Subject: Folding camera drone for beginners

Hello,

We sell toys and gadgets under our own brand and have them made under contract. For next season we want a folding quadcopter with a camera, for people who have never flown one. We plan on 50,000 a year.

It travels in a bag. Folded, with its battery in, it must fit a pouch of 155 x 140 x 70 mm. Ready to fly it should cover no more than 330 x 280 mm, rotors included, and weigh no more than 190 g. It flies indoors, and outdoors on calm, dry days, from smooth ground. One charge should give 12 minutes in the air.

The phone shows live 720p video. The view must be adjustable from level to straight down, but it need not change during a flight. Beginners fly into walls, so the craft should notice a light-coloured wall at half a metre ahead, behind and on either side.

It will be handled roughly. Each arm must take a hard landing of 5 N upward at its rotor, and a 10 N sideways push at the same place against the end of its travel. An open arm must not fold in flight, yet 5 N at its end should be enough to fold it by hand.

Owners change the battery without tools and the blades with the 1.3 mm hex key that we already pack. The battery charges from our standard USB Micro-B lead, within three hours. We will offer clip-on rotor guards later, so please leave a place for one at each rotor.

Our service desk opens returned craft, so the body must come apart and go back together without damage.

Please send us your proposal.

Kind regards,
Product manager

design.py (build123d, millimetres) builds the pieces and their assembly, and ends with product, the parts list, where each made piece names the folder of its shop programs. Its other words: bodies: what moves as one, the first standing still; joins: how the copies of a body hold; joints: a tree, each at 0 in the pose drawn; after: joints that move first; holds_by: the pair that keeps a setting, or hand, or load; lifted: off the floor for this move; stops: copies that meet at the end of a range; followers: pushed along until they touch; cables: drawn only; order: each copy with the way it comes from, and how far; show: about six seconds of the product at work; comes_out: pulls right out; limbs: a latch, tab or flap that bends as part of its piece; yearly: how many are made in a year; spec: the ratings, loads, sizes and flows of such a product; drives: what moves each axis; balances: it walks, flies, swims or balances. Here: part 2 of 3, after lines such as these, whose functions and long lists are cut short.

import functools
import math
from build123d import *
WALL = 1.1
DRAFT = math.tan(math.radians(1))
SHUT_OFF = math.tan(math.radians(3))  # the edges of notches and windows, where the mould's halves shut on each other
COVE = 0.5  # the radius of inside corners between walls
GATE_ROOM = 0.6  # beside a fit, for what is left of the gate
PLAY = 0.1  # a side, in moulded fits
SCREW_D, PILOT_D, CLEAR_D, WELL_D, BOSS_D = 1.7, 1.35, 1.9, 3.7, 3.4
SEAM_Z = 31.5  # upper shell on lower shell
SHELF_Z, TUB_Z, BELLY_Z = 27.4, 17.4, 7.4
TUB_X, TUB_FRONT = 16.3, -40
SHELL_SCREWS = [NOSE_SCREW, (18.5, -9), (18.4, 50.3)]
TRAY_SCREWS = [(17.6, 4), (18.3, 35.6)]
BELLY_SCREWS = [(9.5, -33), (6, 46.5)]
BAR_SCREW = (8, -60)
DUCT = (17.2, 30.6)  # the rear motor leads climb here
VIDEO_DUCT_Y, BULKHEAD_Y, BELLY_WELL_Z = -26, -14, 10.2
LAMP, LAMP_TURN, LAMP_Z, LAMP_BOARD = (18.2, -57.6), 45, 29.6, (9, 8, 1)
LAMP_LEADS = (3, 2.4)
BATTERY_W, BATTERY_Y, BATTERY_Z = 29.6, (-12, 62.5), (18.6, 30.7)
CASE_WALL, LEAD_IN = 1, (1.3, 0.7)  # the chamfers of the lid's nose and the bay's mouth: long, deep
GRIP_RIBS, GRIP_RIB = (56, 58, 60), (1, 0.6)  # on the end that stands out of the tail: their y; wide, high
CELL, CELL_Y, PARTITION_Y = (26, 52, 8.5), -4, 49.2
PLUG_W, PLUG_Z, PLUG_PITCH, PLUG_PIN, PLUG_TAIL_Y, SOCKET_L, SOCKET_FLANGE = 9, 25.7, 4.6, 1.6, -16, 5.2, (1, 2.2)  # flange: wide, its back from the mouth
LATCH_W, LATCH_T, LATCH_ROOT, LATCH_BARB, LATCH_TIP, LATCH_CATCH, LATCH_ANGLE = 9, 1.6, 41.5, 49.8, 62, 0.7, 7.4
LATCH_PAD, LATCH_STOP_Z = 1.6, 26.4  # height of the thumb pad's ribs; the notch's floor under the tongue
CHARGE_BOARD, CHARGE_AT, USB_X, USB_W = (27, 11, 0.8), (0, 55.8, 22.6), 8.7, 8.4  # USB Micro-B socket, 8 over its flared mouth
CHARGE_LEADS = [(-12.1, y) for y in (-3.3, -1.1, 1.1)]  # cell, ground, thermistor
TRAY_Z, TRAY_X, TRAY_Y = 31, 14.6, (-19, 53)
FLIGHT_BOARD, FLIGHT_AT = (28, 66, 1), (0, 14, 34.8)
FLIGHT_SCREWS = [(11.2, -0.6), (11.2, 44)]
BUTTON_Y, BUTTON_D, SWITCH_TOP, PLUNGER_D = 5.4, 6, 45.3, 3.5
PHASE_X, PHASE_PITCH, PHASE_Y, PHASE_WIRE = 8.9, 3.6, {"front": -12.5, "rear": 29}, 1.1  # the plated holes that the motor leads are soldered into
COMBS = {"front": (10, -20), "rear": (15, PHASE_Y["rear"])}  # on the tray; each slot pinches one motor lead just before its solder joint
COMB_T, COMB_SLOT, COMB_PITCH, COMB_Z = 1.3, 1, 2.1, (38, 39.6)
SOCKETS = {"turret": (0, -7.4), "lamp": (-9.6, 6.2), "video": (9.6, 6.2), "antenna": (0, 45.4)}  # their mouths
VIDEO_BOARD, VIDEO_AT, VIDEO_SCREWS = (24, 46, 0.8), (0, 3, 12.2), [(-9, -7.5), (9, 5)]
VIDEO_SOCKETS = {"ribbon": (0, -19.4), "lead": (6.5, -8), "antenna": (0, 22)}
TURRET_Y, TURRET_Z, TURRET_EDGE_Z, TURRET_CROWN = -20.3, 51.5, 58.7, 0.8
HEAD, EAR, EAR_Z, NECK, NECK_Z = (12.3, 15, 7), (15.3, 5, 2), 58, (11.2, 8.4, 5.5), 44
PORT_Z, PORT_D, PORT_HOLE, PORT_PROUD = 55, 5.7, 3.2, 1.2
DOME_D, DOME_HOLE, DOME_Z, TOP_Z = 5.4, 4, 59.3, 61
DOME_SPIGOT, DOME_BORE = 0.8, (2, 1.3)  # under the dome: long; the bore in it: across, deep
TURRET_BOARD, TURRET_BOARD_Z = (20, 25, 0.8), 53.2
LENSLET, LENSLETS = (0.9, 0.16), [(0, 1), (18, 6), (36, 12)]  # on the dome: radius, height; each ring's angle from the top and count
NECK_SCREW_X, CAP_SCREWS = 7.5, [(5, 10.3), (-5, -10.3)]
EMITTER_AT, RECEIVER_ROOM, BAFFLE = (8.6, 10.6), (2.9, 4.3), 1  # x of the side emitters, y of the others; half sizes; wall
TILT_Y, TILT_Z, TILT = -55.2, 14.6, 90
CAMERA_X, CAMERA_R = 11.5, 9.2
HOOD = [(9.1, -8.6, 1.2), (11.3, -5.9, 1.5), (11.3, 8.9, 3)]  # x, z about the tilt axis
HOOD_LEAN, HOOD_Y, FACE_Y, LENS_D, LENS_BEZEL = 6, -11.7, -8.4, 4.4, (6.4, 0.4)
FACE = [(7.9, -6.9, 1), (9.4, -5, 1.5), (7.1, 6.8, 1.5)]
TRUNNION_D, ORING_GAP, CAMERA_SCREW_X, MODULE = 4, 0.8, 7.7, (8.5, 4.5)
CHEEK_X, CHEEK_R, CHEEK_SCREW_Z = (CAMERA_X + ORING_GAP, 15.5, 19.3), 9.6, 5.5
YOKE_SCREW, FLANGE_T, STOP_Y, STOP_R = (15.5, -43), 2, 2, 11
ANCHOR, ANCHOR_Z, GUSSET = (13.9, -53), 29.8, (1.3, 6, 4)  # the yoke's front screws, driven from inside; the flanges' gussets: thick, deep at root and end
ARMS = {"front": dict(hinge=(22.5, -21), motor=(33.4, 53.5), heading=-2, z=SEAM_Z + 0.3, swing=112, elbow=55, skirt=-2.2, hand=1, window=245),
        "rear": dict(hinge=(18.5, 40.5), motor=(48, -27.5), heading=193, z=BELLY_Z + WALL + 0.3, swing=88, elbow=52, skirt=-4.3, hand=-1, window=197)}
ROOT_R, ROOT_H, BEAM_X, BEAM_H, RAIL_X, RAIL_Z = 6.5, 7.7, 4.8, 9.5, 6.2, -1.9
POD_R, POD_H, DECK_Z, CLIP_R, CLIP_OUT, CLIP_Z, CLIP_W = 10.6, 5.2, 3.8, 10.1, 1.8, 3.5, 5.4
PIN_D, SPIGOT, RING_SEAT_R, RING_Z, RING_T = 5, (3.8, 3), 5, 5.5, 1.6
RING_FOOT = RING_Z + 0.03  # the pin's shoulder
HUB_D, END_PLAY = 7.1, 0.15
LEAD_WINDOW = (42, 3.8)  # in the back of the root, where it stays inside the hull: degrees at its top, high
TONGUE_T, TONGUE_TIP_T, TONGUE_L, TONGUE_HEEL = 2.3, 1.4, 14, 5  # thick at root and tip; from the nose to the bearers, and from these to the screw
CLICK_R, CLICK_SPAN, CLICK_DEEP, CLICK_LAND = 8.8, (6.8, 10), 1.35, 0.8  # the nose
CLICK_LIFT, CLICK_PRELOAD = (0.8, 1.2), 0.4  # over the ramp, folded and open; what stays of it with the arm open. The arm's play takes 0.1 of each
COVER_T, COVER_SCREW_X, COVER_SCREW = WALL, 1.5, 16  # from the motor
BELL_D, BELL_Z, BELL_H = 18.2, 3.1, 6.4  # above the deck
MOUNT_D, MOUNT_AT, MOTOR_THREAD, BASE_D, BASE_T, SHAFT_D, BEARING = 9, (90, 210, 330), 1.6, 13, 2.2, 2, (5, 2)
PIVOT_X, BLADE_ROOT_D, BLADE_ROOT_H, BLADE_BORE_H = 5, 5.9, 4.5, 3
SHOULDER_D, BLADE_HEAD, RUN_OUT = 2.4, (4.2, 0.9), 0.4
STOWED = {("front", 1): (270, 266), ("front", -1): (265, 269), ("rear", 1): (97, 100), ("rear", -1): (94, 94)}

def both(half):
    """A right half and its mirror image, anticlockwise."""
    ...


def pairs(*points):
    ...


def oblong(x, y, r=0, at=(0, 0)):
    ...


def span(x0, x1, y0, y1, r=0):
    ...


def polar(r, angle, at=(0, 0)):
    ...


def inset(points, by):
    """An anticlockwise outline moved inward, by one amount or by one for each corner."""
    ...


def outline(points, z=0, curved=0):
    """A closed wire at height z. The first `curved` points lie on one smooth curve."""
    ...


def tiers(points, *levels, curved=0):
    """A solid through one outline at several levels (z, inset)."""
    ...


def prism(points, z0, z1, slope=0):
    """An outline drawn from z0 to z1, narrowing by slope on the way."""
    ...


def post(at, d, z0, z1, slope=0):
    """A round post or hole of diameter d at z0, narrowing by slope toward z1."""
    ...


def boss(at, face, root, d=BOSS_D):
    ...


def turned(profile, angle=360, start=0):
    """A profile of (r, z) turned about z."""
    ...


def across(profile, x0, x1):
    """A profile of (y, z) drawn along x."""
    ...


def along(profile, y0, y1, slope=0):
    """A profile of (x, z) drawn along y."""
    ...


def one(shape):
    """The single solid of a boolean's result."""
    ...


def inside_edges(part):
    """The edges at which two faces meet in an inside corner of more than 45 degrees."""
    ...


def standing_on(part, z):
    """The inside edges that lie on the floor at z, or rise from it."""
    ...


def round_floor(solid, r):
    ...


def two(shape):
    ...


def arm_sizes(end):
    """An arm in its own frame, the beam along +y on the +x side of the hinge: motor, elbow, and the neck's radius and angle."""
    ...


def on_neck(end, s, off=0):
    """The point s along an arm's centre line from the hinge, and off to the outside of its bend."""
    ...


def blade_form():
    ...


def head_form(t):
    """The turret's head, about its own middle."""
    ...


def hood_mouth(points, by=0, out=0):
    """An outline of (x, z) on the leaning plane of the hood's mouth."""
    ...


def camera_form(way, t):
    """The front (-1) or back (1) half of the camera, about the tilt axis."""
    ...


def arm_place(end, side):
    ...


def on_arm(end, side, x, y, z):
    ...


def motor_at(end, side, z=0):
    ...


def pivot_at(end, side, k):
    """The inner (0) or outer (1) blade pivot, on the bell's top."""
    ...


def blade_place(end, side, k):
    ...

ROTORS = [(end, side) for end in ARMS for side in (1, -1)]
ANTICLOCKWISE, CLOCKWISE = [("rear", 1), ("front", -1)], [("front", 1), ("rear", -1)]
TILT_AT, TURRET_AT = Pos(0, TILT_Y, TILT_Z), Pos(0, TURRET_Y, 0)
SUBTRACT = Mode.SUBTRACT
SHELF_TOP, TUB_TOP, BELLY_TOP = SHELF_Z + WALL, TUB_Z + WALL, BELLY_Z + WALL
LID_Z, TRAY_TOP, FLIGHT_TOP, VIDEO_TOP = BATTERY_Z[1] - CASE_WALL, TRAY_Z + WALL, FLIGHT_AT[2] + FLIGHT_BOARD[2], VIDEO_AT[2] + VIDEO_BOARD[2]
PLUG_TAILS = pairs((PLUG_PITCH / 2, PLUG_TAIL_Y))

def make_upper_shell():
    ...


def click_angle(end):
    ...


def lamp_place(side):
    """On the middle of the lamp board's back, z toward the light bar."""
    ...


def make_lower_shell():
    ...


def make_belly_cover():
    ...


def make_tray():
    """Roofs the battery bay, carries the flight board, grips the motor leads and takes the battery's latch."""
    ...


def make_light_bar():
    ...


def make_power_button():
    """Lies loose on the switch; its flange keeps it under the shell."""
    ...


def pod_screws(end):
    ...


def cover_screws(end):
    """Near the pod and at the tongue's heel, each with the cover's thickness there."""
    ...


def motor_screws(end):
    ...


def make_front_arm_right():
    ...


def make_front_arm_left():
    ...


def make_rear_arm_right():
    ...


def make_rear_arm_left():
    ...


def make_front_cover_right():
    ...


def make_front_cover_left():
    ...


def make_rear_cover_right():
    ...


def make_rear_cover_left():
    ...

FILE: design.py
def make_hinge_ring():
    """Keeps the arm on its pin, and takes the rotor's thrust all round. Two flats on its rim hold the gate away from the arm."""
    r = RING_SEAT_R - 0.2
    with BuildPart() as ring:
        Cylinder(r, RING_T, align=(Align.CENTER, Align.CENTER, Align.MIN))
        add(prism(oblong(r + 1, r - GATE_ROOM), 0, RING_T), mode=Mode.INTERSECT)
        add(post((0, 0), SPIGOT[0] + 0.1, 0, RING_T) & prism(oblong(3, SPIGOT[1] / 2 + 0.05), 0, RING_T), mode=SUBTRACT)
    return ring.part


@functools.cache
def make_blade_a():
    """Turns anticlockwise, seen from above."""
    with BuildPart() as blade:
        add([post((0, 0), BLADE_ROOT_D, 0, BLADE_ROOT_H).rotate(Axis.Z, 180), blade_form()])
        add([post((0, 0), SHOULDER_D + 0.25, 0, BLADE_BORE_H), post((0, 0), BLADE_HEAD[0] + 0.3, BLADE_BORE_H, BLADE_ROOT_H + 1)], mode=SUBTRACT)
    return blade.part


def make_blade_b():
    with BuildPart() as blade:
        add(make_blade_a())
        mirror(about=Plane.XZ, mode=Mode.REPLACE)
    return blade.part


BLADE_SCREW_GRIP, BLADE_SCREW_THREAD, BLADE_SCREW_KEY = BLADE_BORE_H + 2 * PLAY, 2, (1.3, 1)  # key: across flats, deep


def blade_screw_profile(shank):
    head, high, grip = BLADE_HEAD[0] / 2, BLADE_HEAD[1], BLADE_SCREW_GRIP
    return [(0, -BLADE_SCREW_THREAD), (shank / 2, -BLADE_SCREW_THREAD), (shank / 2, 0), (SHOULDER_D / 2, 0), (SHOULDER_D / 2, grip), (head, grip), (head, grip + high - 0.2), (head - 0.2, grip + high), (0, grip + high)]


def make_blade_screw():
    """Its shoulder seats on the bell, so that the blade swings freely."""
    with BuildPart() as screw:
        add(turned(blade_screw_profile(MOTOR_THREAD)))
        with BuildSketch(Plane.XY.offset(BLADE_SCREW_GRIP + BLADE_HEAD[1])):
            RegularPolygon(BLADE_SCREW_KEY[0] / 2, 6, major_radius=False)
        extrude(amount=-BLADE_SCREW_KEY[1], mode=SUBTRACT)
    return screw.part


# ---------------------------------------------------------------- turret
PORTS = [Plane((x, y, PORT_Z), z_dir=(x, y, 0)) for x, y in ((0, -HEAD[1]), (EAR[0], 0), (0, HEAD[1]), (-EAR[0], 0))]
TURRET_BOARD_TOP = TURRET_BOARD_Z + TURRET_BOARD[2]


def make_turret_cap():
    with BuildPart() as cap:
        add(head_form(0))
        fillet([e for e in cap.edges() if e.center().Z > EAR_Z + 0.4], 0.5)
        fillet([e for e in cap.edges() if abs(e.center().Z - EAR_Z) < 0.01 and abs(e.center().X) > HEAD[0] + 0.1], 0.5)
        add(head_form(WALL), mode=SUBTRACT)
        # light-tight walls down to the board: a well round the receiver, and a hood that shuts each emitter in with its port
        (x, y), within, r = EMITTER_AT, head_form(WALL / 2), COVE + 0.1
        rooms = [oblong(*RECEIVER_ROOM, r), *[oblong(3, 4, r, (0, way * (y + 3.1))) for way in (1, -1)], *[oblong(4, EAR[1], r, (way * (x + 3.1), 0)) for way in (1, -1)]]
        add([(prism(inset(room, -BAFFLE), TURRET_BOARD_TOP, TOP_Z, -DRAFT * 0.6) - prism(room, TURRET_BOARD_TOP, TOP_Z, DRAFT * 0.6)) & within for room in rooms])
        add([boss(at, TURRET_BOARD_TOP, TURRET_EDGE_Z - 0.2) for at in CAP_SCREWS])
        fillet([edge for edge in inside_edges(cap.part) if within.is_inside(edge @ 0.5)], COVE)
        add([post(at, PILOT_D, TURRET_BOARD_TOP, TURRET_EDGE_Z - 0.6) for at in CAP_SCREWS], mode=SUBTRACT)
        add([port * post((0, 0), PORT_HOLE, -2, 1) for port in PORTS], mode=SUBTRACT)
        add([post((0, 0), DOME_D + 0.6, DOME_Z, TOP_Z), post((0, 0), DOME_HOLE, EAR_Z - 1, TOP_Z)], mode=SUBTRACT)
    return cap.part


def make_turret_base():
    """Its ears end short of the cap's, which leaves room for the gate."""
    floor, stalk = TURRET_Z + WALL, tiers(oblong(*NECK), (NECK_Z, 0.05), (TURRET_Z, -0.08))
    plate = [prism(inset(oblong(*size), WALL + 0.15), TURRET_Z - 1, floor) for size in (HEAD, (EAR[0] - GATE_ROOM, *EAR[1:]))]
    with BuildPart() as base:
        add([stalk, prism(oblong(20, 20), TURRET_Z, floor)])
        fillet(inside_edges(base.part), COVE)
        add(one(stalk.fuse(*plate).clean()), mode=Mode.INTERSECT)
        add(tiers(oblong(*NECK), (NECK_Z + WALL, WALL), (floor, WALL - 0.13)), mode=SUBTRACT)
        add([boss(at, NECK_Z + 5.6, NECK_Z + 0.5) for at in pairs((NECK_SCREW_X, 0))] + [post(at, BOSS_D, floor, TURRET_BOARD_Z) for at in CAP_SCREWS])
        add(two(prism(span(NECK_SCREW_X, NECK[0] - 0.6, -1.2, 1.2), NECK_Z + 5.6, NECK_Z + 0.5, -DRAFT)))
        fillet(standing_on(base.part, NECK_Z + WALL), COVE)
        add([post(at, BOSS_D, TURRET_Z, TURRET_Z - COVE) for at in CAP_SCREWS], mode=SUBTRACT)  # flat seats for the screws' heads
        add([*[post(at, PILOT_D, NECK_Z, NECK_Z + 4.6) for at in pairs((NECK_SCREW_X, 0))], *[post(at, CLEAR_D, TURRET_Z, TURRET_BOARD_Z) for at in CAP_SCREWS],
             prism(oblong(4.6, 2.4, 1), NECK_Z, NECK_Z + WALL)], mode=SUBTRACT)
    return base.part


def make_turret_window():
    with BuildPart() as window:
        add(turned([(0, -WALL), (PORT_HOLE / 2 - 0.07, -WALL), (PORT_HOLE / 2 - 0.07, 0), (PORT_D / 2, 0), (PORT_D / 2, PORT_PROUD, 0.35), (0, PORT_PROUD)]))
    return window.part


def make_turret_dome():
    """Its lenslets bend level echoes down, and the bore in its spigot lets them out onto the receiver."""
    (r, proud), rim = LENSLET, 0.4
    high = TOP_Z - DOME_Z - proud
    radius = ((DOME_D / 2) ** 2 + (high - rim) ** 2) / (2 * (high - rim))
    with BuildPart() as dome:
        with BuildSketch(Plane.XZ):
            with BuildLine():
                Polyline((0, high), (0, 0), (DOME_D / 2, 0), (DOME_D / 2, rim))
                TangentArc((0, high), (DOME_D / 2, rim), tangent=(1, 0))
            make_face()
        revolve(axis=Axis.Z)
        for lean, count in LENSLETS:
            up, out = polar(radius + proud - r, lean)
            with Locations((0, 0, high - radius + up)), PolarLocations(out, count, 15):
                Sphere(r, rotation=(0, lean, 0))
        split(bisect_by=Plane.XY)
        add(post((0, 0), DOME_HOLE - 0.14, 0, -DOME_SPIGOT))
        add(post((0, 0), DOME_BORE[0], -DOME_SPIGOT, DOME_BORE[1] - DOME_SPIGOT, DRAFT), mode=SUBTRACT)
    return dome.part


# ---------------------------------------------------------------- camera and yoke, about the tilt axis
YOKE_TOP, SPIGOT_R = SHELF_Z - TILT_Z, CHEEK_R - WALL - 0.2
RIBBON_Z = -5.6


def rod_x(at, d, x0, x1):
    return Plane.YZ * post(at, d, x0, x1)


def rod_y(at, d, y0, y1, slope=0):
    return Plane.XZ * post(at, d, -y0, -y1, slope)


def trunnions(way):
    return two(one(rod_x((0, 0), TRUNNION_D, CAMERA_X - 0.6, CHEEK_X[0] + 1.3) & along(oblong(20, 5), 0, way * 5)))


def hood_recess():
    return Solid.make_loft([hood_mouth(HOOD, WALL, 0.02), Plane.XZ * outline(both(FACE), -FACE_Y)], ruled=True)


def make_camera_front():
    floor = FACE_Y + WALL
    with BuildPart() as front:
        add(camera_form(-1, 0))
        fillet(front.faces().sort_by(Axis.Y)[0].edges(), 0.6)
        add([camera_form(-1, WALL), hood_recess(), rod_y((0, 0), LENS_D + 0.2, FACE_Y - 1, 0)], mode=SUBTRACT)
        add(along(span(-2, 2, FACE[-1][1] - 1, FACE[-1][1] + GATE_ROOM, 0.5), FACE_Y, HOOD_Y, -DRAFT), mode=SUBTRACT)  # a pocket under the hood's roof for the face's gate
        add([*trunnions(-1), along(span(-3, 3, CAMERA_R - 0.5, STOP_R), 0, -1.3)])
        add([along(oblong(3, 0.6, at=(0, way * (MODULE[0] / 2 + 0.7))), floor - 0.3, floor + 2.4) for way in (1, -1)])
        add([rod_y(at, BOSS_D, 0, floor - 0.3, -DRAFT) for at in pairs((CAMERA_SCREW_X, 0))] + two(along(span(CAMERA_SCREW_X, CAMERA_X - 0.7, -1.1, 1.1), 0, floor - 0.3, -DRAFT)))
        add([rod_y(at, PILOT_D, 0, -5.5) for at in pairs((CAMERA_SCREW_X, 0))], mode=SUBTRACT)
    return front.part


def make_camera_back():
    with BuildPart() as back:
        add(camera_form(1, 0))
        add(camera_form(1, WALL), mode=SUBTRACT)
        add([rod_y(at, WELL_D + 1.9, 0, CAMERA_R, -DRAFT) & camera_form(1, WALL / 2) for at in pairs((CAMERA_SCREW_X, 0))])
        add([*trunnions(1), along(span(-3, 3, -STOP_Y - 1.2, -STOP_Y), CAMERA_R - 1.1, STOP_R)])
        for at in pairs((CAMERA_SCREW_X, 0)):
            add([rod_y(at, WELL_D - 0.1, WALL, 11, -DRAFT * 0.6), rod_y(at, CLEAR_D, -1, 2)], mode=SUBTRACT)
        add(along(oblong(6.5, 0.55, 0.3, (0, RIBBON_Z)), 2, 11), mode=SUBTRACT)
    return back.part


def make_camera_face():
    with BuildPart() as face:
        add(along(inset(both(FACE), PLAY), 0, -1))
        add([rod_y((0, 0), LENS_D + 0.2, 0, -1), rod_y((0, 0), LENS_BEZEL[0], -1, LENS_BEZEL[1] - 1, 1)], mode=SUBTRACT)
    return face.part


def cheek_half(way):
    """Half of the right cheek: a drum with a spigot for the cap, open on the outside."""
    x0, seam, x1 = CHEEK_X
    drafted = lambda a, b, slope: along(span(a, b, -20, 20), 0, way * 10, slope)
    outer = one((rod_x((0, 0), 2 * CHEEK_R, x0 - 1, seam + 1) & drafted(x0, seam, DRAFT * 0.6)).fuse(rod_x((0, 0), 2 * SPIGOT_R, x0 - 1, x1) & drafted(x0 + 0.5, x1 - WALL - 0.15, DRAFT * 0.6)))
    screw = (seam, CHEEK_SCREW_Z)
    with BuildPart() as cheek:
        add([outer, along(span(x0, seam, CHEEK_R - 1, YOKE_TOP), 0, way * 3, DRAFT * 0.6)])
        add([rod_x((0, 0), 2 * (SPIGOT_R - WALL), x0, x1) & drafted(x0 + WALL, x1 + 1, DRAFT * 0.6), rod_x((0, 0), TRUNNION_D + 0.2, x0 - 1, seam)], mode=SUBTRACT)
        add(rod_y(screw, WELL_D + 1.6 if way < 0 else BOSS_D + 1, 0, way * 9, -DRAFT * 0.6) & rod_x((0, 0), 2 * SPIGOT_R - WALL, x0, x1))
        add([rod_y(screw, WELL_D - 0.3, -WALL, -10, -DRAFT * 0.6), rod_y(screw, CLEAR_D, 0, -2)] if way < 0 else rod_y(screw, PILOT_D, 0, 4), mode=SUBTRACT)
    return cheek.part


def make_yoke_front():
    with BuildPart() as yoke:
        add(two(cheek_half(-1)))
        add(along(span(-CHEEK_X[0] - 1, CHEEK_X[0] + 1, STOP_R + 0.6, YOKE_TOP), 0, -3, DRAFT * 0.6))
    return yoke.part


def anchor_pilots(above=0):
    return [post(at, PILOT_D, YOKE_TOP - 4.2, YOKE_TOP + above) for at in pairs((ANCHOR[0], ANCHOR[1] - TILT_Y))]


def make_yoke_back():
    """Its crossbar stops the camera at both ends of the tilt. It is screwed to the nose at four corners: by two slotted, gusseted flanges and two posts."""
    x, y, x0, (thick, root, tip) = YOKE_SCREW[0], YOKE_SCREW[1] - TILT_Y, CHEEK_X[0], GUSSET
    gusset = Solid.make_loft([Plane.XZ * outline(span(x0 + lean, x0 + thick - lean, YOKE_TOP - deep, YOKE_TOP - 1), -v) for v, deep, lean in ((0, root + 1, 0.02), (y + 1.9, tip, 0.17))], ruled=True)
    posts = along(span(x0, CHEEK_X[1], CHEEK_R - 2, YOKE_TOP), 0, 2 * (ANCHOR[1] - TILT_Y), DRAFT * 0.6)
    with BuildPart() as yoke:
        add(two(cheek_half(1)))
        add(along(span(-CHEEK_X[0] - 1, CHEEK_X[0] + 1, CAMERA_R + 0.6, YOKE_TOP), 0, STOP_Y, DRAFT * 0.6))
        add(two(along(span(CHEEK_X[0], 2 * x - CHEEK_X[0], YOKE_TOP - FLANGE_T, YOKE_TOP), 0, y + 1.9, DRAFT * 0.6)))
        add([half for part in (gusset, posts) for half in two(one(part - rod_x((0, 0), 2 * SPIGOT_R, x0 - 1, x + 1)))])
        add(anchor_pilots(), mode=SUBTRACT)
        add(two(prism([(x + CLEAR_D / 2, y - 1, 0.9), (x + CLEAR_D / 2 + 0.05, y + 3), (x - CLEAR_D / 2 - 0.05, y + 3), (x - CLEAR_D / 2, y - 1, 0.9)], YOKE_TOP - FLANGE_T - 0.5, YOKE_TOP + 1)), mode=SUBTRACT)
    return yoke.part


def cap_notches():
    return rod_y((CHEEK_SCREW_Z, -PLAY), WELL_D - 0.2, -12, 12)


def make_cheek_cap():
    """Along z from its rim. The notches continue the yoke's screw well."""
    high = CHEEK_X[2] - CHEEK_X[1] - PLAY
    with BuildPart() as cap:
        add(turned([(0, high - WALL), (SPIGOT_R + 0.13, high - WALL), (SPIGOT_R + 0.17, 0), (CHEEK_R, 0), (CHEEK_R - 0.1, high, 1.2), (0, high)]))
        add(cap_notches(), mode=SUBTRACT)
    return cap.part


# ---------------------------------------------------------------- battery
CASE = span(-BATTERY_W / 2, BATTERY_W / 2, *BATTERY_Y, 2)
CASE_FLOOR = BATTERY_Z[0] + CASE_WALL


def case_form(t):
    return tiers(CASE, (BATTERY_Z[0] + t, t + (LID_Z - BATTERY_Z[0] - t) * DRAFT), (LID_Z + (t > 0), t - (t > 0) * DRAFT))


LATCH_Z, CHARGE_TOP, SLOT_W = BATTERY_Z[1] - LATCH_T, CHARGE_AT[2] + CHARGE_BOARD[2], 0.9
CHARGE_SEATS = [(-7, 4.6), (-7, -4.6), (0, 4.6), (USB_X, -4.6)]  # where the board is pinched between case and lid, or under the latch only lies on the case


def case_notches():
    """For the socket, the latch's tongue and the USB socket."""
    y0, y1 = BATTERY_Y
    return [prism(span(-PLUG_W / 2 - PLAY, PLUG_W / 2 + PLAY, y0 - 2, y0 + 1.5), PLUG_Z, LID_Z + 1, -SHUT_OFF), prism(span(-LATCH_W / 2 - SLOT_W, LATCH_W / 2 + SLOT_W, y1 - 3, y1 + 2), LATCH_STOP_Z, LID_Z + 1, -SHUT_OFF),
            prism(span(USB_X - USB_W / 2, USB_X + USB_W / 2, y1 - 3, y1 + 2), CHARGE_TOP - 0.4, LID_Z + 1, -SHUT_OFF)]


def make_battery_case():
    (y0, y1), floor, low, wall = BATTERY_Y, CASE_FLOOR - 0.3, BATTERY_Z[0], BATTERY_W / 2 - 0.6
    (wide, high), (flange, back) = GRIP_RIB, SOCKET_FLANGE
    rib = lambda plan, top: prism(plan, top, floor, -DRAFT * 0.6)
    with BuildPart() as case:
        add(round_floor(case_form(0), COVE + CASE_WALL))  # the round edge is also the nose's lead-in
        # the grip's ribs run down both sides and across the underside
        grips = [prism(oblong(BATTERY_W / 2 + high, wide / 2, at=(0, y)), LID_Z, low - high, DRAFT * 0.6) for y in GRIP_RIBS]
        add([grip.fillet(COVE + CASE_WALL + high, grip.edges().group_by(Axis.Z)[0].sort_by(SortBy.LENGTH)[:2]) for grip in grips])
        add(case_form(CASE_WALL), mode=SUBTRACT)
        # the socket's flange drops into two brackets on the front wall, which take the plug's push; a shield keeps its tails off the cell
        edge, shield = PLUG_W / 2 + PLAY, CELL_Y - 1.7
        add(two(rib(span(edge + 0.1, edge + flange + 1.1, y0 + 0.6, y0 + back + 1.3), LID_Z - 0.3)))
        add([*two(rib(span(edge + 0.6, edge + 1.6, y0 + back, shield + 0.5), PLUG_Z)), rib(span(-edge - 2.1, edge + 2.1, shield, shield + 0.95), LID_Z - 0.3)])
        # a partition parts the charger from the cell and takes the USB plug's push on the board's whole edge; the board lies on ledges
        add(rib(span(-wall, wall, PARTITION_Y, PARTITION_Y + 1), LATCH_STOP_Z + 0.8))
        add([rib(span(x - 0.5, x + 0.5, *ys), CHARGE_AT[2]) for x in sorted({x for x, _ in CHARGE_SEATS}) for ys in ((PARTITION_Y + 0.5, PARTITION_Y + 3), (y1 - 3, y1 - 0.6))])
        fillet(standing_on(case.part, CASE_FLOOR), COVE)
        add([*case_notches(), prism(span(-edge - flange, edge + flange, y0 + CASE_WALL, y0 + back + 0.05), PLUG_Z, LID_Z, -DRAFT * 0.6)], mode=SUBTRACT)
    return case.part


def lid_lead_in():
    (long, deep), y, top = LEAD_IN, BATTERY_Y[0], BATTERY_Z[1]
    return across([(y - long, top - 2 * deep + 0.2), (y + 2 * long, top + deep - 0.1), (y - long, top + deep)], -20, 20)


def make_battery_lid():
    """The latch lets go at 3.7 N and 1.7 mm on the middle of its pad; the case's notch stops it 0.6 further on, at 1.6 % strain."""
    top, half, edge, y1 = BATTERY_Z[1], LATCH_W / 2, BATTERY_W / 2 - CASE_WALL - PLAY, BATTERY_Y[1]
    with BuildPart() as lid:
        add(prism(CASE, LID_Z, top))
        # the tongue grows from a pad of its own thickness, which spans the lid
        add([prism(span(-edge, edge, LATCH_ROOT - 12, LATCH_ROOT + 4), LID_Z, LATCH_Z), prism(span(-half, half, LATCH_ROOT, LATCH_TIP), LID_Z, LATCH_Z)])
        add([lid_lead_in(), prism(span(-half, half, LATCH_TIP, y1), LATCH_Z, top), *two(prism(span(half, half + SLOT_W, LATCH_ROOT, y1 + 1, 0.4), LATCH_Z, top))], mode=SUBTRACT)
        add(two(prism(span(edge - 1, edge, BATTERY_Y[0] + 2, LATCH_ROOT + 4), LID_Z, LID_Z - 1)))  # locating lips
        # posts that hold the charge board down, and a tab that closes the notch over the USB socket
        add([post((x, CHARGE_AT[1] + y), 1.6, CHARGE_TOP + 0.05, LID_Z, -DRAFT) for x, y in CHARGE_SEATS if abs(x) > half + SLOT_W + 1])
        add(prism(span(half + SLOT_W + 0.1, USB_X + USB_W / 2 - PLAY, y1 - CASE_WALL - 0.1, y1 - 0.1), LID_Z, CHARGE_TOP + 3.2, DRAFT))
        # barb with a lead-in of 16 degrees, and the thumb pad's ribs
        add(across([(LATCH_BARB - 4.4, top), (LATCH_BARB, top), (LATCH_BARB, TRAY_Z + LATCH_CATCH), (LATCH_BARB - 1, TRAY_Z + LATCH_CATCH)], -half + 1, half - 1))
        add([prism(oblong(half - 0.5, GRIP_RIB[0] / 2, at=(0, y + 1)), top, top + LATCH_PAD) for y in GRIP_RIBS])
    return lid.part


# ---------------------------------------------------------------- boards, bare, about their middles
def board(size, corner, holes):
    with BuildPart() as laminate:
        with BuildSketch():
            RectangleRounded(size[0], size[1], corner)
            for at, d in holes:
                with Locations(at):
                    Circle(d / 2, mode=SUBTRACT)
        extrude(amount=size[2])
    return laminate.part


def on_board(middle, at):
    return at[0] - middle[0], at[1] - middle[1]


# size, corner radius, holes
BOARDS = {"flight": (FLIGHT_BOARD, 1.5, [*[(on_board(FLIGHT_AT, at), CLEAR_D) for at in pairs(*FLIGHT_SCREWS)], *[(on_board(FLIGHT_AT, at), PLUG_PIN + 0.25) for at in PLUG_TAILS]]),
          "video": (VIDEO_BOARD, 1.5, [(on_board(VIDEO_AT, at), CLEAR_D) for at in VIDEO_SCREWS]), "turret": (TURRET_BOARD, 4.8, [(at, CLEAR_D) for at in CAP_SCREWS]),
          "lamp": (LAMP_BOARD, 0.5, []), "charge": (CHARGE_BOARD, 1, [])}


def make_flight_board():
    return board(*BOARDS["flight"])


def make_video_board():
    return board(*BOARDS["video"])


def make_turret_board():
    return board(*BOARDS["turret"])


def make_lamp_board():
    return board(*BOARDS["lamp"])


def make_charge_board():
    return board(*BOARDS["charge"])


# ---------------------------------------------------------------- bought
SLOTS, STACK_D, STACK_Z, TUBE_D, TUBE_TOP, BELL_TOP = 9, 15, (3.3, 6.3), 6.2, 6.9, BELL_Z + BELL_H  # the blade screws' tips pass 0.55 over the coils
BEARING_Z = (0.5, TUBE_TOP - BEARING[1])


def make_motor_base():
    seat = BEARING[0] / 2
    with BuildPart() as base:
        add(turned([(seat, 0), (BASE_D / 2, 0), (BASE_D / 2, BASE_T), (TUBE_D / 2, BASE_T), (TUBE_D / 2, TUBE_TOP), (seat, TUBE_TOP), (seat, BEARING_Z[1]),
                    (seat - 0.4, BEARING_Z[1]), (seat - 0.4, BEARING_Z[0] + BEARING[1]), (seat, BEARING_Z[0] + BEARING[1])]))
        add([post(polar(MOUNT_D / 2, angle), MOTOR_THREAD, 0, BASE_T) for angle in MOUNT_AT], mode=SUBTRACT)
    return base.part


def make_motor_stator():
    with BuildPart() as stack:
        with BuildSketch(Plane.XY.offset(STACK_Z[0])):
            Circle(TUBE_D / 2 + 0.7)
            with PolarLocations(STACK_D / 2 - 2, SLOTS):
                Rectangle(4, 1.2)
            with PolarLocations(STACK_D / 2 - 0.3, SLOTS):
                Rectangle(0.8, 4)
            Circle(STACK_D / 2, mode=Mode.INTERSECT)
            Circle(TUBE_D / 2, mode=SUBTRACT)
        extrude(amount=STACK_Z[1] - STACK_Z[0])
    return stack.part


def make_motor_winding():
    low, high = STACK_Z
    with BuildPart() as winding:
        with PolarLocations(5.4, SLOTS), Locations((0, 0, (low + high) / 2)):
            Box(2.6, 2.6, high - low + 1.3)
            Box(2.6, 1.2, high - low, mode=SUBTRACT)
        add(turned(span(4.4, 5, low - 1, low - 0.5)))  # the links from coil to coil
    return winding.part


def make_motor_bearing():
    with BuildPart() as bearing:
        add(turned(span(SHAFT_D / 2, BEARING[0] / 2, 0, BEARING[1])))
    return bearing.part


def make_motor_bell():
    r, shaft, roof = BELL_D / 2, SHAFT_D / 2 - 0.02, BELL_TOP - 1.2
    with BuildPart() as bell:
        add(turned([(0, -0.2), (1.5, -0.2), (1.5, BEARING_Z[0] - 0.05), (shaft, BEARING_Z[0] - 0.05), (shaft, TUBE_TOP + 0.05), (1.5, TUBE_TOP + 0.05), (1.5, roof), (r - 0.5, roof),
                    (r - 0.5, BELL_Z), (r, BELL_Z), (r, BELL_TOP, 0.6), (0, BELL_TOP)]))
        add([post(at, 3, BELL_TOP - 2, roof) for at in pairs((PIVOT_X, 0))])
        add([post(at, d, BELL_TOP - deep, BELL_TOP) for at in pairs((PIVOT_X, 0)) for d, deep in ((MOTOR_THREAD, 2), (MOTOR_THREAD + 0.15, RUN_OUT))], mode=SUBTRACT)
    return bell.part


def make_motor_magnet():
    """A bonded ring with twelve poles."""
    with BuildPart() as magnet:
        add(turned(span(STACK_D / 2 + 0.25, BELL_D / 2 - 0.5, STACK_Z[0] - 0.2, STACK_Z[1] + 0.2)))
    return magnet.part


def screw(d, length, head, tip, flange=0):
    """A pan head screw with a cross recess; head: across, high, and across its top."""
    r, (wide, high, top) = d / 2, head
    rim = [(flange / 2, 0), (flange / 2, 0.4), (wide / 2, 0.4)] if flange else [(wide / 2, 0)]
    with BuildPart() as body:
        add(turned([(0, -length), (tip[0] / 2, -length), (r, tip[1] - length), (r, 0), *rim, (wide / 2, high * 0.55), (top / 2, high), (0, high)]))
        add([prism(oblong(*arms), high - 0.7, high) for arms in ((0.85, 0.2), (0.2, 0.85))], mode=SUBTRACT)
    return body.part


def make_tapping_screw(length, flange=0):
    return screw(SCREW_D, length, (3.2, 1.4, 2.2), (0.3, 1.36), flange)


def make_motor_screw():
    return screw(MOTOR_THREAD, 3, (3.2, 1.3, 2), (1.2, 0.2))


def make_o_ring(bore):
    with BuildPart() as ring:
        Torus(bore / 2 + 0.5, 0.5)
    return ring.part


def make_camera_module():
    side, deep = MODULE
    with BuildPart() as module:
        add([along(oblong(side / 2, side / 2), 0, deep), rod_y((0, 0), LENS_D, 0, -WALL - 1.3)])
        add(rod_y((0, 0), LENS_D - 1.2, -WALL - 1.3, -WALL - 0.9, 1.6), mode=SUBTRACT)
    return module.part


def make_cell():
    with BuildPart() as cell:
        add(along(span(-CELL[0] / 2, CELL[0] / 2, 0, CELL[2], 2), 0, CELL[1]))
    return cell.part


PLUG_PINS = pairs((PLUG_PITCH / 2, (PLUG_Z + LID_Z) / 2))


def make_battery_plug():
    front, y, top = BATTERY_Y[0], BULKHEAD_Y, TRAY_Z - PLAY
    with BuildPart() as plug:
        add([prism(span(-PLUG_W / 2, PLUG_W / 2, y - 3.2, front), PLUG_Z, top), *[prism(span(-PLUG_W / 2 - 1, PLUG_W / 2 + 1, *ys), PLUG_Z, top) for ys in ((y - 3.2, y - 0.62), (y + 0.62, front - 0.1))]])
        add([rod_y(at, PLUG_PIN, front, front + 4.5) for at in PLUG_PINS] + [post(at, PLUG_PIN, top, FLIGHT_TOP + 0.6) for at in PLUG_TAILS])
    return plug.part

def make_battery_socket():
    front, half = BATTERY_Y[0], PLUG_W / 2 + SOCKET_FLANGE[0]
    with BuildPart() as socket:
        add([prism(span(-PLUG_W / 2, PLUG_W / 2, front, front + SOCKET_L), PLUG_Z, LID_Z), prism(span(-half, half, front + CASE_WALL + 0.1, front + SOCKET_FLANGE[1]), PLUG_Z, LID_Z)])
        add([hole for at in PLUG_PINS for hole in (rod_y(at, PLUG_PIN + 0.04, front, front + 4.7), rod_y(at, PLUG_PIN + 1.1, front, front + 0.6, 1))], mode=SUBTRACT)
    return socket.part


def make_switch_case():
    with BuildPart() as case:
        add(prism(oblong(3, 3), 0, 3.6))
        add(post((0, 0), PLUNGER_D + 0.1, 1, 3.6), mode=SUBTRACT)
    return case.part


def make_switch_plunger():
    with BuildPart() as plunger:
        add(post((0, 0), PLUNGER_D, 1.25, SWITCH_TOP - FLIGHT_TOP))
    return plunger.part


# ---------------------------------------------------------------- assembly
DOWN = Rot(180, 0, 0)  # a screw that is driven from below
ARM_NAMES = {(end, side): f"{end} {{}} {'right' if side > 0 else 'left'}" for end, side in ROTORS}


def motor_place(end, side):
    return Location(motor_at(end, side), (0, 0, side * ARMS[end]["heading"]))


def ring_place(end, side):
    return arm_place(end, side) * Pos(0, 0, RING_FOOT)


if __name__ == "__main__":
    pod_screw, short_screw, long_screw, cap_screw, pin_screw = (make_tapping_screw(length) for length in (4, 4.5, 5, 6, 8))
    washer_screw = make_tapping_screw(5, flange=5)
    base, stator, winding, bearing, bell, magnet = make_motor_base(), make_motor_stator(), make_motor_winding(), make_motor_bearing(), make_motor_bell(), make_motor_magnet()
    motor_screw, blade_screw, blade_a, blade_b, ring = make_motor_screw(), make_blade_screw(), make_blade_a(), make_blade_b(), make_hinge_ring()
    window, cheek_cap, o_ring, lamp_board = make_turret_window(), make_cheek_cap(), make_o_ring(TRUNNION_D), make_lamp_board()
    assembly = Compound(children=[
        Location() * make_lower_shell(),  # Lower shell-1
        Location() * make_upper_shell(),  # Upper shell-1
        Location() * make_belly_cover(),  # Belly cover-1
        Location() * make_tray(),  # Tray-1
        Location() * make_light_bar(),  # Light bar-1
        Location(FLIGHT_AT) * make_flight_board(),  # Flight board-1
        Location(VIDEO_AT) * make_video_board(),  # Video board-1
        *[lamp_place(side) * lamp_board for side in (1, -1)],  # Lamp board
        Location() * make_battery_plug(),  # Battery plug-1
        Location((0, BUTTON_Y, FLIGHT_TOP)) * make_switch_case(),  # Switch case-1
        Location((0, BUTTON_Y, FLIGHT_TOP)) * make_switch_plunger(),  # Switch plunger-1
        Location((0, BUTTON_Y, SWITCH_TOP)) * make_power_button(),  # Power button-1
        *[Pos(*at, SHELF_Z) * DOWN * long_screw for at in pairs(*SHELL_SCREWS)],  # Shell screw
        *[Pos(*at, BELLY_WELL_Z - WALL) * DOWN * long_screw for at in pairs(*BELLY_SCREWS)],  # Belly screw
        *[Pos(*at, TRAY_TOP) * short_screw for at in pairs(*TRAY_SCREWS)],  # Tray screw
        *[Pos(*at, FLIGHT_TOP) * short_screw for at in pairs(*FLIGHT_SCREWS)],  # Flight board screw
        *[Pos(*at, VIDEO_TOP) * short_screw for at in VIDEO_SCREWS],  # Video board screw
        *[Pos(*at, SEAM_Z + WALL) * short_screw for at in pairs(BAR_SCREW)],  # Light bar screw
        TURRET_AT * make_turret_base(),  # Turret base-1
        TURRET_AT * make_turret_cap(),  # Turret cap-1
        TURRET_AT * Pos(0, 0, TURRET_BOARD_Z) * make_turret_board(),  # Turret board-1
        TURRET_AT * Pos(0, 0, DOME_Z) * make_turret_dome(),  # Turret dome-1
        *[TURRET_AT * port.location * Pos(0, 0, -0.03) * window for port in PORTS],  # Turret window
        *[TURRET_AT * Pos(*at, TURRET_Z) * DOWN * cap_screw for at in CAP_SCREWS],  # Turret screw
        *[Pos(*at, NECK_Z - WALL) * DOWN * long_screw for at in pairs((NECK_SCREW_X, TURRET_Y))],  # Neck screw
        TILT_AT * make_yoke_back(),  # Yoke back-1
        TILT_AT * make_yoke_front(),  # Yoke front-1
        *[TILT_AT * Plane((side * (CHEEK_X[1] + PLAY), 0, 0), x_dir=(0, 0, 1), z_dir=(side, 0, 0)).location * cheek_cap for side in (1, -1)],  # Cheek cap
        *[TILT_AT * Pos(side * CHEEK_X[1], -WALL, CHEEK_SCREW_Z) * Rot(90, 0, 0) * short_screw for side in (1, -1)],  # Cheek screw
        *[Pos(*at, SHELF_Z - FLANGE_T + 0.1) * DOWN * cap_screw for at in pairs(YOKE_SCREW)],  # Yoke screw
        *[Pos(*at, ANCHOR_Z) * cap_screw for at in pairs(ANCHOR)],  # Yoke anchor screw
        TILT_AT * make_camera_front(),  # Camera front-1
        TILT_AT * make_camera_back(),  # Camera back-1
        TILT_AT * Pos(0, FACE_Y, 0) * make_camera_face(),  # Camera face-1
        TILT_AT * Pos(0, FACE_Y + WALL, 0) * make_camera_module(),  # Camera module-1
        *[TILT_AT * Pos(side * CAMERA_SCREW_X, WALL, 0) * Rot(-90, 0, 0) * long_screw for side in (1, -1)],  # Camera screw
        *[TILT_AT * Pos(side * (CAMERA_X + ORING_GAP / 2), 0, 0) * Rot(0, 90, 0) * o_ring for side in (1, -1)],  # Friction ring
        Location() * make_battery_case(),  # Battery case-1
        Location() * make_battery_lid(),  # Battery lid-1
        Location() * make_battery_socket(),  # Battery socket-1
        Location((0, CELL_Y, CASE_FLOOR)) * make_cell(),  # Cell-1
        Location(CHARGE_AT) * make_charge_board(),  # Charge board-1
        arm_place("front", 1) * make_front_arm_right(),  # Front arm right-1
        arm_place("front", -1) * make_front_arm_left(),  # Front arm left-1
        arm_place("rear", 1) * make_rear_arm_right(),  # Rear arm right-1
        arm_place("rear", -1) * make_rear_arm_left(),  # Rear arm left-1
        arm_place("front", 1) * make_front_cover_right(),  # Front cover right-1
        arm_place("front", -1) * make_front_cover_left(),  # Front cover left-1
        arm_place("rear", 1) * make_rear_cover_right(),  # Rear cover right-1
        arm_place("rear", -1) * make_rear_cover_left(),  # Rear cover left-1
        *[Pos(on_arm(*rotor, *at, 0)) * DOWN * cap_screw for rotor in ROTORS for at, _ in cover_screws(rotor[0])],  # Cover screw
        *[Pos(on_arm(*rotor, *at, 0)) * DOWN * pod_screw for rotor in ROTORS for at in pod_screws(rotor[0])],  # Pod screw
        *[ring_place(*rotor) * ring for rotor in ROTORS],  # Hinge ring
        *[ring_place("front", side) * Pos(0, 0, RING_T) * washer_screw for side in (1, -1)],  # Front hinge screw
        *[Pos(*at, TUB_TOP) * pin_screw for at in pairs(ARMS["rear"]["hinge"])],  # Rear hinge screw
        *[motor_place(*rotor) * base for rotor in ROTORS],  # Motor base
        *[motor_place(*rotor) * stator for rotor in ROTORS],  # Motor stator
        *[motor_place(*rotor) * winding for rotor in ROTORS],  # Motor winding
        *[motor_place(*rotor) * Pos(0, 0, z) * bearing for rotor in ROTORS for z in BEARING_Z],  # Motor bearing
        *[Pos(motor_at(*rotor)) * bell for rotor in ROTORS],  # Motor bell
        *[Pos(motor_at(*rotor)) * magnet for rotor in ROTORS],  # Motor magnet
        *[Pos(on_arm(*rotor, *at, DECK_Z - WALL)) * DOWN * motor_screw for rotor in ROTORS for at in motor_screws(rotor[0])],  # Motor screw
        *[blade_place(*rotor, k) * blade_a for rotor in ANTICLOCKWISE for k in (0, 1)],  # Blade A
        *[blade_place(*rotor, k) * blade_b for rotor in CLOCKWISE for k in (0, 1)],  # Blade B
        *[Pos(pivot_at(*rotor, k)) * blade_screw for rotor in ROTORS for k in (0, 1)],  # Blade screw
    ])


# ---------------------------------------------------------------- leads
def lead(d, colour, *stops):
    """A cable through points, each on its body; at each it runs midway between the ways from the last point and to the next unless a direction is given."""
    points = [Vector(stop[1]) for stop in stops]
    ways = [Vector(stop[2]) if len(stop) > 2 else (points[min(k + 1, len(points) - 1)] - points[k]).normalized() + (points[k] - points[max(k - 1, 0)]).normalized() if 0 < k < len(points) - 1
            else points[min(k + 1, len(points) - 1)] - points[max(k - 1, 0)] for k, stop in enumerate(stops)]
    return {"d": d, "finish": f"{colour} rubber", "through": [[stop[0], [round(v, 2) for v in p], [round(v, 3) for v in way.normalized()]] for stop, p, way in zip(stops, points, ways)]}


def motor_lead(end, side, k, colour):
    """Phase k (-1, 0, 1): bunched along the beam and over the tongue, one above the other round the hub, out by the window,
    then a free loop inside the hull, at least 14 mm longer than the swing needs, and through the tray's comb to its hole in the flight board."""
    x, y, *_ = arm_sizes(end)
    window, wrap, pitch = ARMS[end]["window"], HUB_D / 2 + 0.9, PHASE_WIRE + 0.05
    aside, over, stacked = k * pitch / 2, 0 if k else pitch * 0.87, LEAD_WINDOW[1] / 2 + (pitch * (k + 1) / 2 - pitch if k else pitch)
    way = [(x + k * pitch, y - 6.8, DECK_Z + 2.6), (x + k * pitch, y - 8, DECK_Z), (x + k * pitch, y - 11, 2.2), *[(x - 1.9 + aside, y - COVER_SCREW - past, 2.2 + over) for past in (0, 5)],
           *[(*on_neck(end, s, off + aside), z + over) for s, off, z in ((CLICK_R + TONGUE_L + TONGUE_HEEL, -1.9, 3), (CLICK_R + TONGUE_L, -0.8, 3.1), (CLICK_R + 4, 1, 3.3), (CLICK_R - 1, 0.4, 2.9))],
           *[(*polar(wrap, click_angle(end) + 55 + (window - 94 - click_angle(end)) * part / 3), stacked) for part in range(4)],
           (*polar(ROOT_R - 0.5, window), stacked), (*polar(ROOT_R + 1.2, window + 12), stacked)]
    arm = [(ARM_NAMES[end, side].format("arm"), on_arm(end, side, *p)) for p in way]
    z, u, v = ARMS[end]["z"] + stacked, PHASE_X + k * PHASE_PITCH, PHASE_Y[end]
    (a, b), gripped = COMBS[end], COMB_Z[0] + PHASE_WIRE / 2
    if end == "front":
        body = [((15.3, -35.5, z),), ((10.8 + aside, -35.5, z + 1),), ((a - 0.5 + 2 * aside, -28, 36.6 + over),), ((a + k * COMB_PITCH, b, gripped), (0, 1, 0)), ((u, v - 3, gripped), (0, 1, 0))]
    else:
        lane = (1, 0, -1)[k]  # the lead of the nearest hole takes the middle slot
        body = [((4.5, v + 10, z + 0.8),), ((5.5, v + 3 + lane * pitch / 2, z + 1.2),), ((DUCT[0] - 4, DUCT[1] + lane * pitch, TUB_Z - 4), (1, 0, 0)), ((DUCT[0], DUCT[1] + lane * pitch, TUB_Z), (0, 0, 1)),
                ((DUCT[0] + 1.2, DUCT[1] - 0.6 + lane * pitch, FLIGHT_TOP - 1), (0, 0, 1)), ((a, b + lane * COMB_PITCH, gripped), (-1, 0, 0))]
    return lead(PHASE_WIRE, colour, *arm, *[("body", *[(side * p[0], *p[1:]) for p in stop]) for stop in [*body, ((u, v, FLIGHT_TOP), (0, 0, -1))]])


def lamp_lead(side, k, colour):
    start, (u, v) = lamp_place(side) * Pos(k * LAMP_LEADS[0], LAMP_LEADS[1], 0), SOCKETS["lamp"]
    pin, beside = 1.5 * side + k / 2, 0.7 * (side + k / 2)
    return lead(0.6, colour, ("body", start.position, -Plane(start).z_dir), ("body", (side * 10 + k, -50, 36)), ("body", (-5 + beside, -36, 39.5)), ("body", (-5 + beside, -20, 40.6)),
                ("body", (-5.5 + beside, -8, 41.8)), ("body", (u + 1 + beside, v + pin - 3.5, 42.9), (0, 1, 0)), ("body", (u, v + pin, FLIGHT_TOP + 4.3), (0, 0, -1)))


def body_lead(d, colour, *stops, body="body"):
    return lead(d, colour, *[(body, *stop) for stop in stops])


def turret_lead(x, colour):
    """80 mm long, so that it is plugged in while the upper shell lies beside the body; the loop is then tucked into the well ahead of the bulkhead."""
    u = x * 0.65 - 1.6
    return body_lead(0.6, colour, ((x, TURRET_Y, TURRET_BOARD_Z - 4.3), (0, 0, -1)), ((x * 0.8, TURRET_Y, NECK_Z - 1.5), (0, 0, -1)), ((u, -27, 38), (0, -1, -0.3)), ((u, -37, 31), (0, 0, -1)), ((u, -37, 23), (0, 0, -1)),
                     ((u, -31, TUB_TOP + 1), (0, 1, 0)), ((u, -23, 25), (0, 0, 1)), ((u, -22.5, 33), (0, 0.2, 1)), ((x * 0.65, -17, FLIGHT_TOP + 2.4), (0, 1, 0)), ((x, SOCKETS["turret"][1], FLIGHT_TOP + 1.5), (0, 1, 0)))


def video_lead(pin, colour):
    (u, v), (x, y), beside = SOCKETS["video"], VIDEO_SOCKETS["lead"], pin * 0.7
    return body_lead(0.6, colour, ((u, v - pin, FLIGHT_TOP + 4.3), (0, 0, 1)), ((u - 1 + beside, v - pin - 3.5, 42.9), (0, -1, 0)), ((5.6 + beside, -8, 42.3),), ((4.2 + beside, -20, 41.3),),
                     ((1.5 + beside, VIDEO_DUCT_Y - 7, 36), (0, 0, -1)), ((1.5 + beside, VIDEO_DUCT_Y - 1, 20.5), (0, 0, -1)), ((4 + beside, -21, 16), (0.2, 1, 0)), ((x + pin, y - 4, 15.7),), ((x + pin, y, VIDEO_TOP + 1.7), (0, 1, 0)))


SOCKET_TAG_Y, OVER_CELL = BATTERY_Y[0] + SOCKET_L - 0.7, CASE_FLOOR + CELL[2] + 0.4


def charge_lead(k, colour, *ends):
    """From its hole in the charge board, over the partition and the cell."""
    x, y = CHARGE_LEADS[k]
    return body_lead(0.6, colour, ((x, CHARGE_AT[1] + y, CHARGE_TOP), (0, 0, 1)), ((x + 0.8 * k, PARTITION_Y, OVER_CELL), (0, -1, 0)), *ends, body="battery")


# Rails. VBAT: the cell, 4.2 V full and 3 V when nearly empty under load, 6 A in hover, 11 A at full throttle and 15 A peak, through its
#   protection circuit, two flat straps and the battery connector to planes of the flight board.
#   Each motor: three half bridges (5 A), a 10 milliohm shunt with its amplifier and a controller on the flight board, 1.6 A in hover, by three AWG 24 leads
#   that a comb grips and that are soldered into plated holes. The loop has 0.35 ohm; the controller holds it to 3.75 A by the shunt, and shuts off a blocked rotor.
#   +3V3: regulator on the flight board, always on, 100 mA: processors, gyroscope, barometer and radio.
#   SWITCHED: VBAT through a transistor that the flight processor turns on: video board, battery divider and the enable of +3V3_AUX.
#   +3V3_AUX: second regulator on the flight board, 100 mA: shunt amplifiers, and the turret's receiver and emitters (90 mA, one at a time)
#   by seven wires. Both regulators follow a sagging cell down; all that they feed works from 2.7 V.
#   Lamps: VBAT through a transistor, 2 x 16 mA, by two pairs in a five-way plug. Video board: SWITCHED, 0.5 A, and a serial line by four wires in a four-way plug; a step-up
#   converter holds 3.7 V from 2.5 V up, and regulators behind it make 3.3 V for the Wi-Fi module and 2.8 and 1.5 V for the camera, by the flat ribbon.
#   Charger: 5 V from USB, a step-down converter that gives the cell 0.6 A and loses 0.25 W; the cell's thermistor stops it when hot or frozen.
#   Switched off, SWITCHED and +3V3_AUX are dead and the processors are shut down. The power button wakes the flight processor, which turns
#   SWITCHED on and resets the drives' controllers. The handset's stop button makes it switch off all bridges.
#   The two leads with a free end are the antennas of radio and Wi-Fi.
CABLES = [
    *[motor_lead(*rotor, k, colour) for rotor in ROTORS for k, colour in ((-1, "red"), (0, "white"), (1, "black"))],
    *[lamp_lead(side, k, colour) for side in (1, -1) for k, colour in ((-1, "red"), (1, "black"))],
    *[turret_lead(k - 3, colour) for k, colour in enumerate(("red", "black", "yellow", "white", "green", "blue", "orange"))],
    *[video_lead(k - 1.5, colour) for k, colour in enumerate(("red", "black", "yellow", "white"))],
    # the ribbon hangs in a loop behind the camera, for its tilt, and lies in a fold in the belly, so that it is latched with the cover off
    lead(0.3, "orange", ("camera", (0, TILT_Y + FACE_Y + WALL + MODULE[1], TILT_Z - 2), (0, 1, 0)), *[("camera", (0, TILT_Y + y, TILT_Z + RIBBON_Z), (0, 1, 0)) for y in (2.5, 7)],
         ("camera", (0, TILT_Y + 10.2, TILT_Z + RIBBON_Z - 2.4), (0, 0.9, -0.4)),
         *[("body", (0, y, z), (0, *way)) for y, z, way in ((TUB_FRONT, TUB_Z - 1.2, (1, 0)), (-28, TUB_Z - 1.4, (1, 0)), (-26.4, 14.4, (0, -1)),
                                                            (-28, 12.8, (-1, 0)), (-35.4, 12.6, (-1, 0)), (-37, 11, (0, -1)), (-35.4, BELLY_TOP + 0.9, (1, 0)), (-26, BELLY_TOP + 1.2, (1, 0.2)))],
         ("body", (*VIDEO_SOCKETS["ribbon"], VIDEO_TOP + 1), (0, 1, 0))),
    body_lead(0.6, "grey", ((*SOCKETS["antenna"], FLIGHT_TOP), (0, 0, 1)), ((2.4, SOCKETS["antenna"][1] + 1, FLIGHT_TOP + 2.4),), ((10, 49, 37.5),), ((18, 42, 35),), ((22, 36, 34.6),)),
    body_lead(0.8, "black", ((*VIDEO_SOCKETS["antenna"], VIDEO_TOP + 3), (0, 1, 0)), ((-3, 29, 15),), ((0, 40, 14.4),), ((0, 50, 12),)),
    *[body_lead(0.5, colour, ((side * 10, CELL_Y, CASE_FLOOR + 4), (0, -1, 0)), ((side * 9, SOCKET_TAG_Y, CASE_FLOOR + 6),), ((side * PLUG_W / 2, SOCKET_TAG_Y, PLUG_Z + 1), (-side, 0, 0)), body="battery") for side, colour in ((1, "red"), (-1, "black"))],
    *[charge_lead(k, colour, ((side * 10, CELL_Y + 2, OVER_CELL), (0, -1, 0)), ((side * PLUG_W / 2, SOCKET_TAG_Y, OVER_CELL), (-side, 0, 0))) for k, (side, colour) in enumerate(((1, "red"), (-1, "black")))],
    charge_lead(2, "white", ((-8, CELL_Y + CELL[1] - 8, OVER_CELL - 0.4), (0, -1, -0.2)))]

# ---------------------------------------------------------------- product
GREY, DARK, BLACK = "#4b4f58 plastic", "#3c3f46 plastic", "#333335 plastic"
MOTOR, SWITCH, CONNECTOR = "brushless outrunner motor 1503, 3800 rpm/V, 0.28 ohm, 3.7 V, 3.75 A", "tact switch 6 x 6 x 9.5, 12 V 50 mA", "battery connector, 2 poles, 15 A"
# A rotor hovers at 8,100 rpm and 3.5 mN m; at 3.7 V, which a charged cell holds under load, it reaches 10,500 rpm, 6 mN m and 0.67 N
RATED_TORQUE, PEAK_TORQUE, ROTOR_SPEED = 0.005, 0.009, 10500 * 6  # N m at 2.2 A and 3.75 A; degrees a second
FINGER = 10  # N, at the end of an arm
UP, UNDER, AHEAD, BEHIND = [0, 0, 1], [0, 0, -1], [0, -1, 0], [0, 1, 0]


def made(material, finish, *names, **more):
    return {name: {"folder": name.lower().replace(" ", "_"), "material": material, "finish": finish, **more} for name in names}


def tapping(length, *names):
    return {name: {"bought": f"TAPPING {SCREW_D}x{length}", "finish": "blackened steel"} for name in names}


def thread(male, d, pitch, at, z0, z1):
    return {"male": male, "d": d, "pitch": pitch, "from": [*at, z0], "to": [*at, z1]}


def copies(name, count, first=1):
    return [f"{name}-{first + k}" for k in range(count)]


def of_rotor(name, rotor, count=1):
    return copies(name, count, ROTORS.index(rotor) * count + 1)


def title(rotor, what):
    return ARM_NAMES[rotor].format(what)


def copy_of(rotor, what):
    return title(rotor, what).capitalize() + "-1"


def blade_of(rotor, k):
    hand, rotors = ("A", ANTICLOCKWISE) if rotor in ANTICLOCKWISE else ("B", CLOCKWISE)
    return f"Blade {hand}-{2 * rotors.index(rotor) + k + 1}"


def blade_joint(rotor, k):
    return title(rotor, ("inner", "outer")[k] + " blade")


def blade_open(rotor, k):
    return (180 * (rotor[1] * (2 * k - 1) < 0) - STOWED[rotor][k] + 180) % 360 - 180


def fixed_parts(rotor):
    return [*of_rotor("Motor base", rotor), *of_rotor("Motor stator", rotor), *of_rotor("Motor winding", rotor), *of_rotor("Motor bearing", rotor, 2)]


def turning_parts(rotor):
    return [*of_rotor("Motor bell", rotor), *of_rotor("Motor magnet", rotor)]


def put(names, way=None, travel=20):
    return {"put": [names] if isinstance(names, str) else names, **({"from": way, "travel": travel} if way else {})}


def arm_group(rotor):
    return {"group": title(rotor, "arm"), "steps": [put(copy_of(rotor, "arm")), put(fixed_parts(rotor) + turning_parts(rotor), UP), put(of_rotor("Motor screw", rotor, 3), UNDER),
                                                    put(copy_of(rotor, "cover"), UNDER), put(of_rotor("Cover screw", rotor, 2) + of_rotor("Pod screw", rotor, 2), UNDER, 40)]}


def hang_arms(end):
    rotors = [(end, side) for side in (1, -1)]
    return [*[step for rotor in rotors for step in (arm_group(rotor), put("@" + title(rotor, "arm"), UP, 50))], put([c for rotor in rotors for c in of_rotor("Hinge ring", rotor)], UP)]


def tongue(end, side):
    """The detent's tongue bends up about the front edge of its bearers."""
    x, y = on_neck(end, CLICK_R + TONGUE_L - 1.1)
    root, reach = on_arm(end, side, x, y, TONGUE_T / 2), y - on_neck(end, CLICK_SPAN[1])[1]
    return {"name": title((end, side), "tongue"), "of": copy_of((end, side), "cover"), "box": [[-20, -2, -CLICK_DEEP - 1], [20, y, TONGUE_T + 1]],
            "at": list(root), "axis": [*polar(-1, side * ARMS[end]["heading"]), 0], "range": [0, round(math.degrees((CLICK_LIFT[1] + 0.1) / reach), 1)]}


def arms_open(*ends):
    return {title((end, side), "arm"): ARMS[end]["swing"] for end in ends for side in (1, -1)}


def spin(turns):
    return {title(rotor, "rotor"): 360 * turns * (1 if rotor in ANTICLOCKWISE else -1) for rotor in ROTORS}


CARRIER = {"front": "Lower shell-1", "rear": "Belly cover-1"}
BLADES_OPEN = {blade_joint(rotor, k): blade_open(rotor, k) for rotor in ROTORS for k in (0, 1)}

product = {
    "name": "Folding camera quadcopter with obstacle turret",
    "yearly": 50000,
    "balances": True,
    "pieces": {
        **made("ABS", GREY, "Lower shell", "Upper shell", "Belly cover", "Tray", "Power button", "Turret base", "Turret cap", "Battery case", "Battery lid",
               *[title(rotor, what).capitalize() for what in ("arm", "cover") for rotor in ROTORS]),
        **made("ABS", DARK, "Yoke back", "Yoke front", "Cheek cap", "Camera front", "Camera back"),
        **made("PC", "#a9cdff plastic", "Light bar"),
        **made("PC", GREY, "Turret window", "Turret dome", "Camera face"),  # the turret's PC passes infrared; its ABS, filled with carbon black, does not
        **made("PA6", BLACK, "Blade A", "Blade B"),
        **made("acetal (POM)", "black plastic", "Hinge ring"),
        **made("cold-heading steel C10C", "blackened steel", "Blade screw", threads=[thread(True, MOTOR_THREAD, 0.35, (0, 0), -0.35, -BLADE_SCREW_THREAD)]),
        **made("FR4", "green", "Flight board", "Video board", "Turret board", "Lamp board", "Charge board"),
        **tapping(4, "Pod screw"),
        **tapping(4.5, "Tray screw", "Flight board screw", "Video board screw", "Light bar screw", "Cheek screw"),
        **tapping(5, "Shell screw", "Belly screw", "Neck screw", "Camera screw"),
        **tapping(6, "Turret screw", "Yoke screw", "Yoke anchor screw", "Cover screw"),
        **tapping(8, "Rear hinge screw"),
        "Front hinge screw": {"bought": "washer-head tapping screw 1.7 x 5", "material": "steel", "finish": "blackened steel", "grams": 0.19, "threads": [thread(True, SCREW_D, -0.765, (0, 0), 0, -5)]},
        "Motor screw": {"bought": "ISO7045 M1.6x3"},  # motor and blade screws have a nylon locking patch on the thread
        "Friction ring": {"bought": "ORING 4x1", "material": "rubber NBR"},
        "Motor base": {"bought": MOTOR, "material": "aluminium", "finish": "black paint", "grams": 0.8, "threads": [thread(False, MOTOR_THREAD, 0.35, polar(MOUNT_D / 2, angle), 0, BASE_T) for angle in MOUNT_AT]},
        "Motor stator": {"bought": MOTOR, "material": "steel", "finish": "steel", "grams": 1.6},
        "Motor winding": {"bought": MOTOR, "material": "copper", "finish": "copper", "grams": 1.3},
        "Motor bearing": {"bought": MOTOR, "material": "steel", "finish": "steel", "grams": 0.2},
        "Motor bell": {"bought": MOTOR, "material": "steel", "finish": "#4b4f58 paint", "grams": 2.8, "threads": [thread(False, MOTOR_THREAD, 0.35, at, BELL_TOP - RUN_OUT, BELL_TOP - 2) for at in pairs((PIVOT_X, 0))]},
        "Motor magnet": {"bought": MOTOR, "material": "steel", "finish": "steel", "grams": 1.1},
        "Camera module": {"bought": "camera module 2 MP 720p, 2.8 V 0.15 W, with lens and 24-way ribbon", "material": "PC", "finish": "#14142c plastic", "grams": 1},
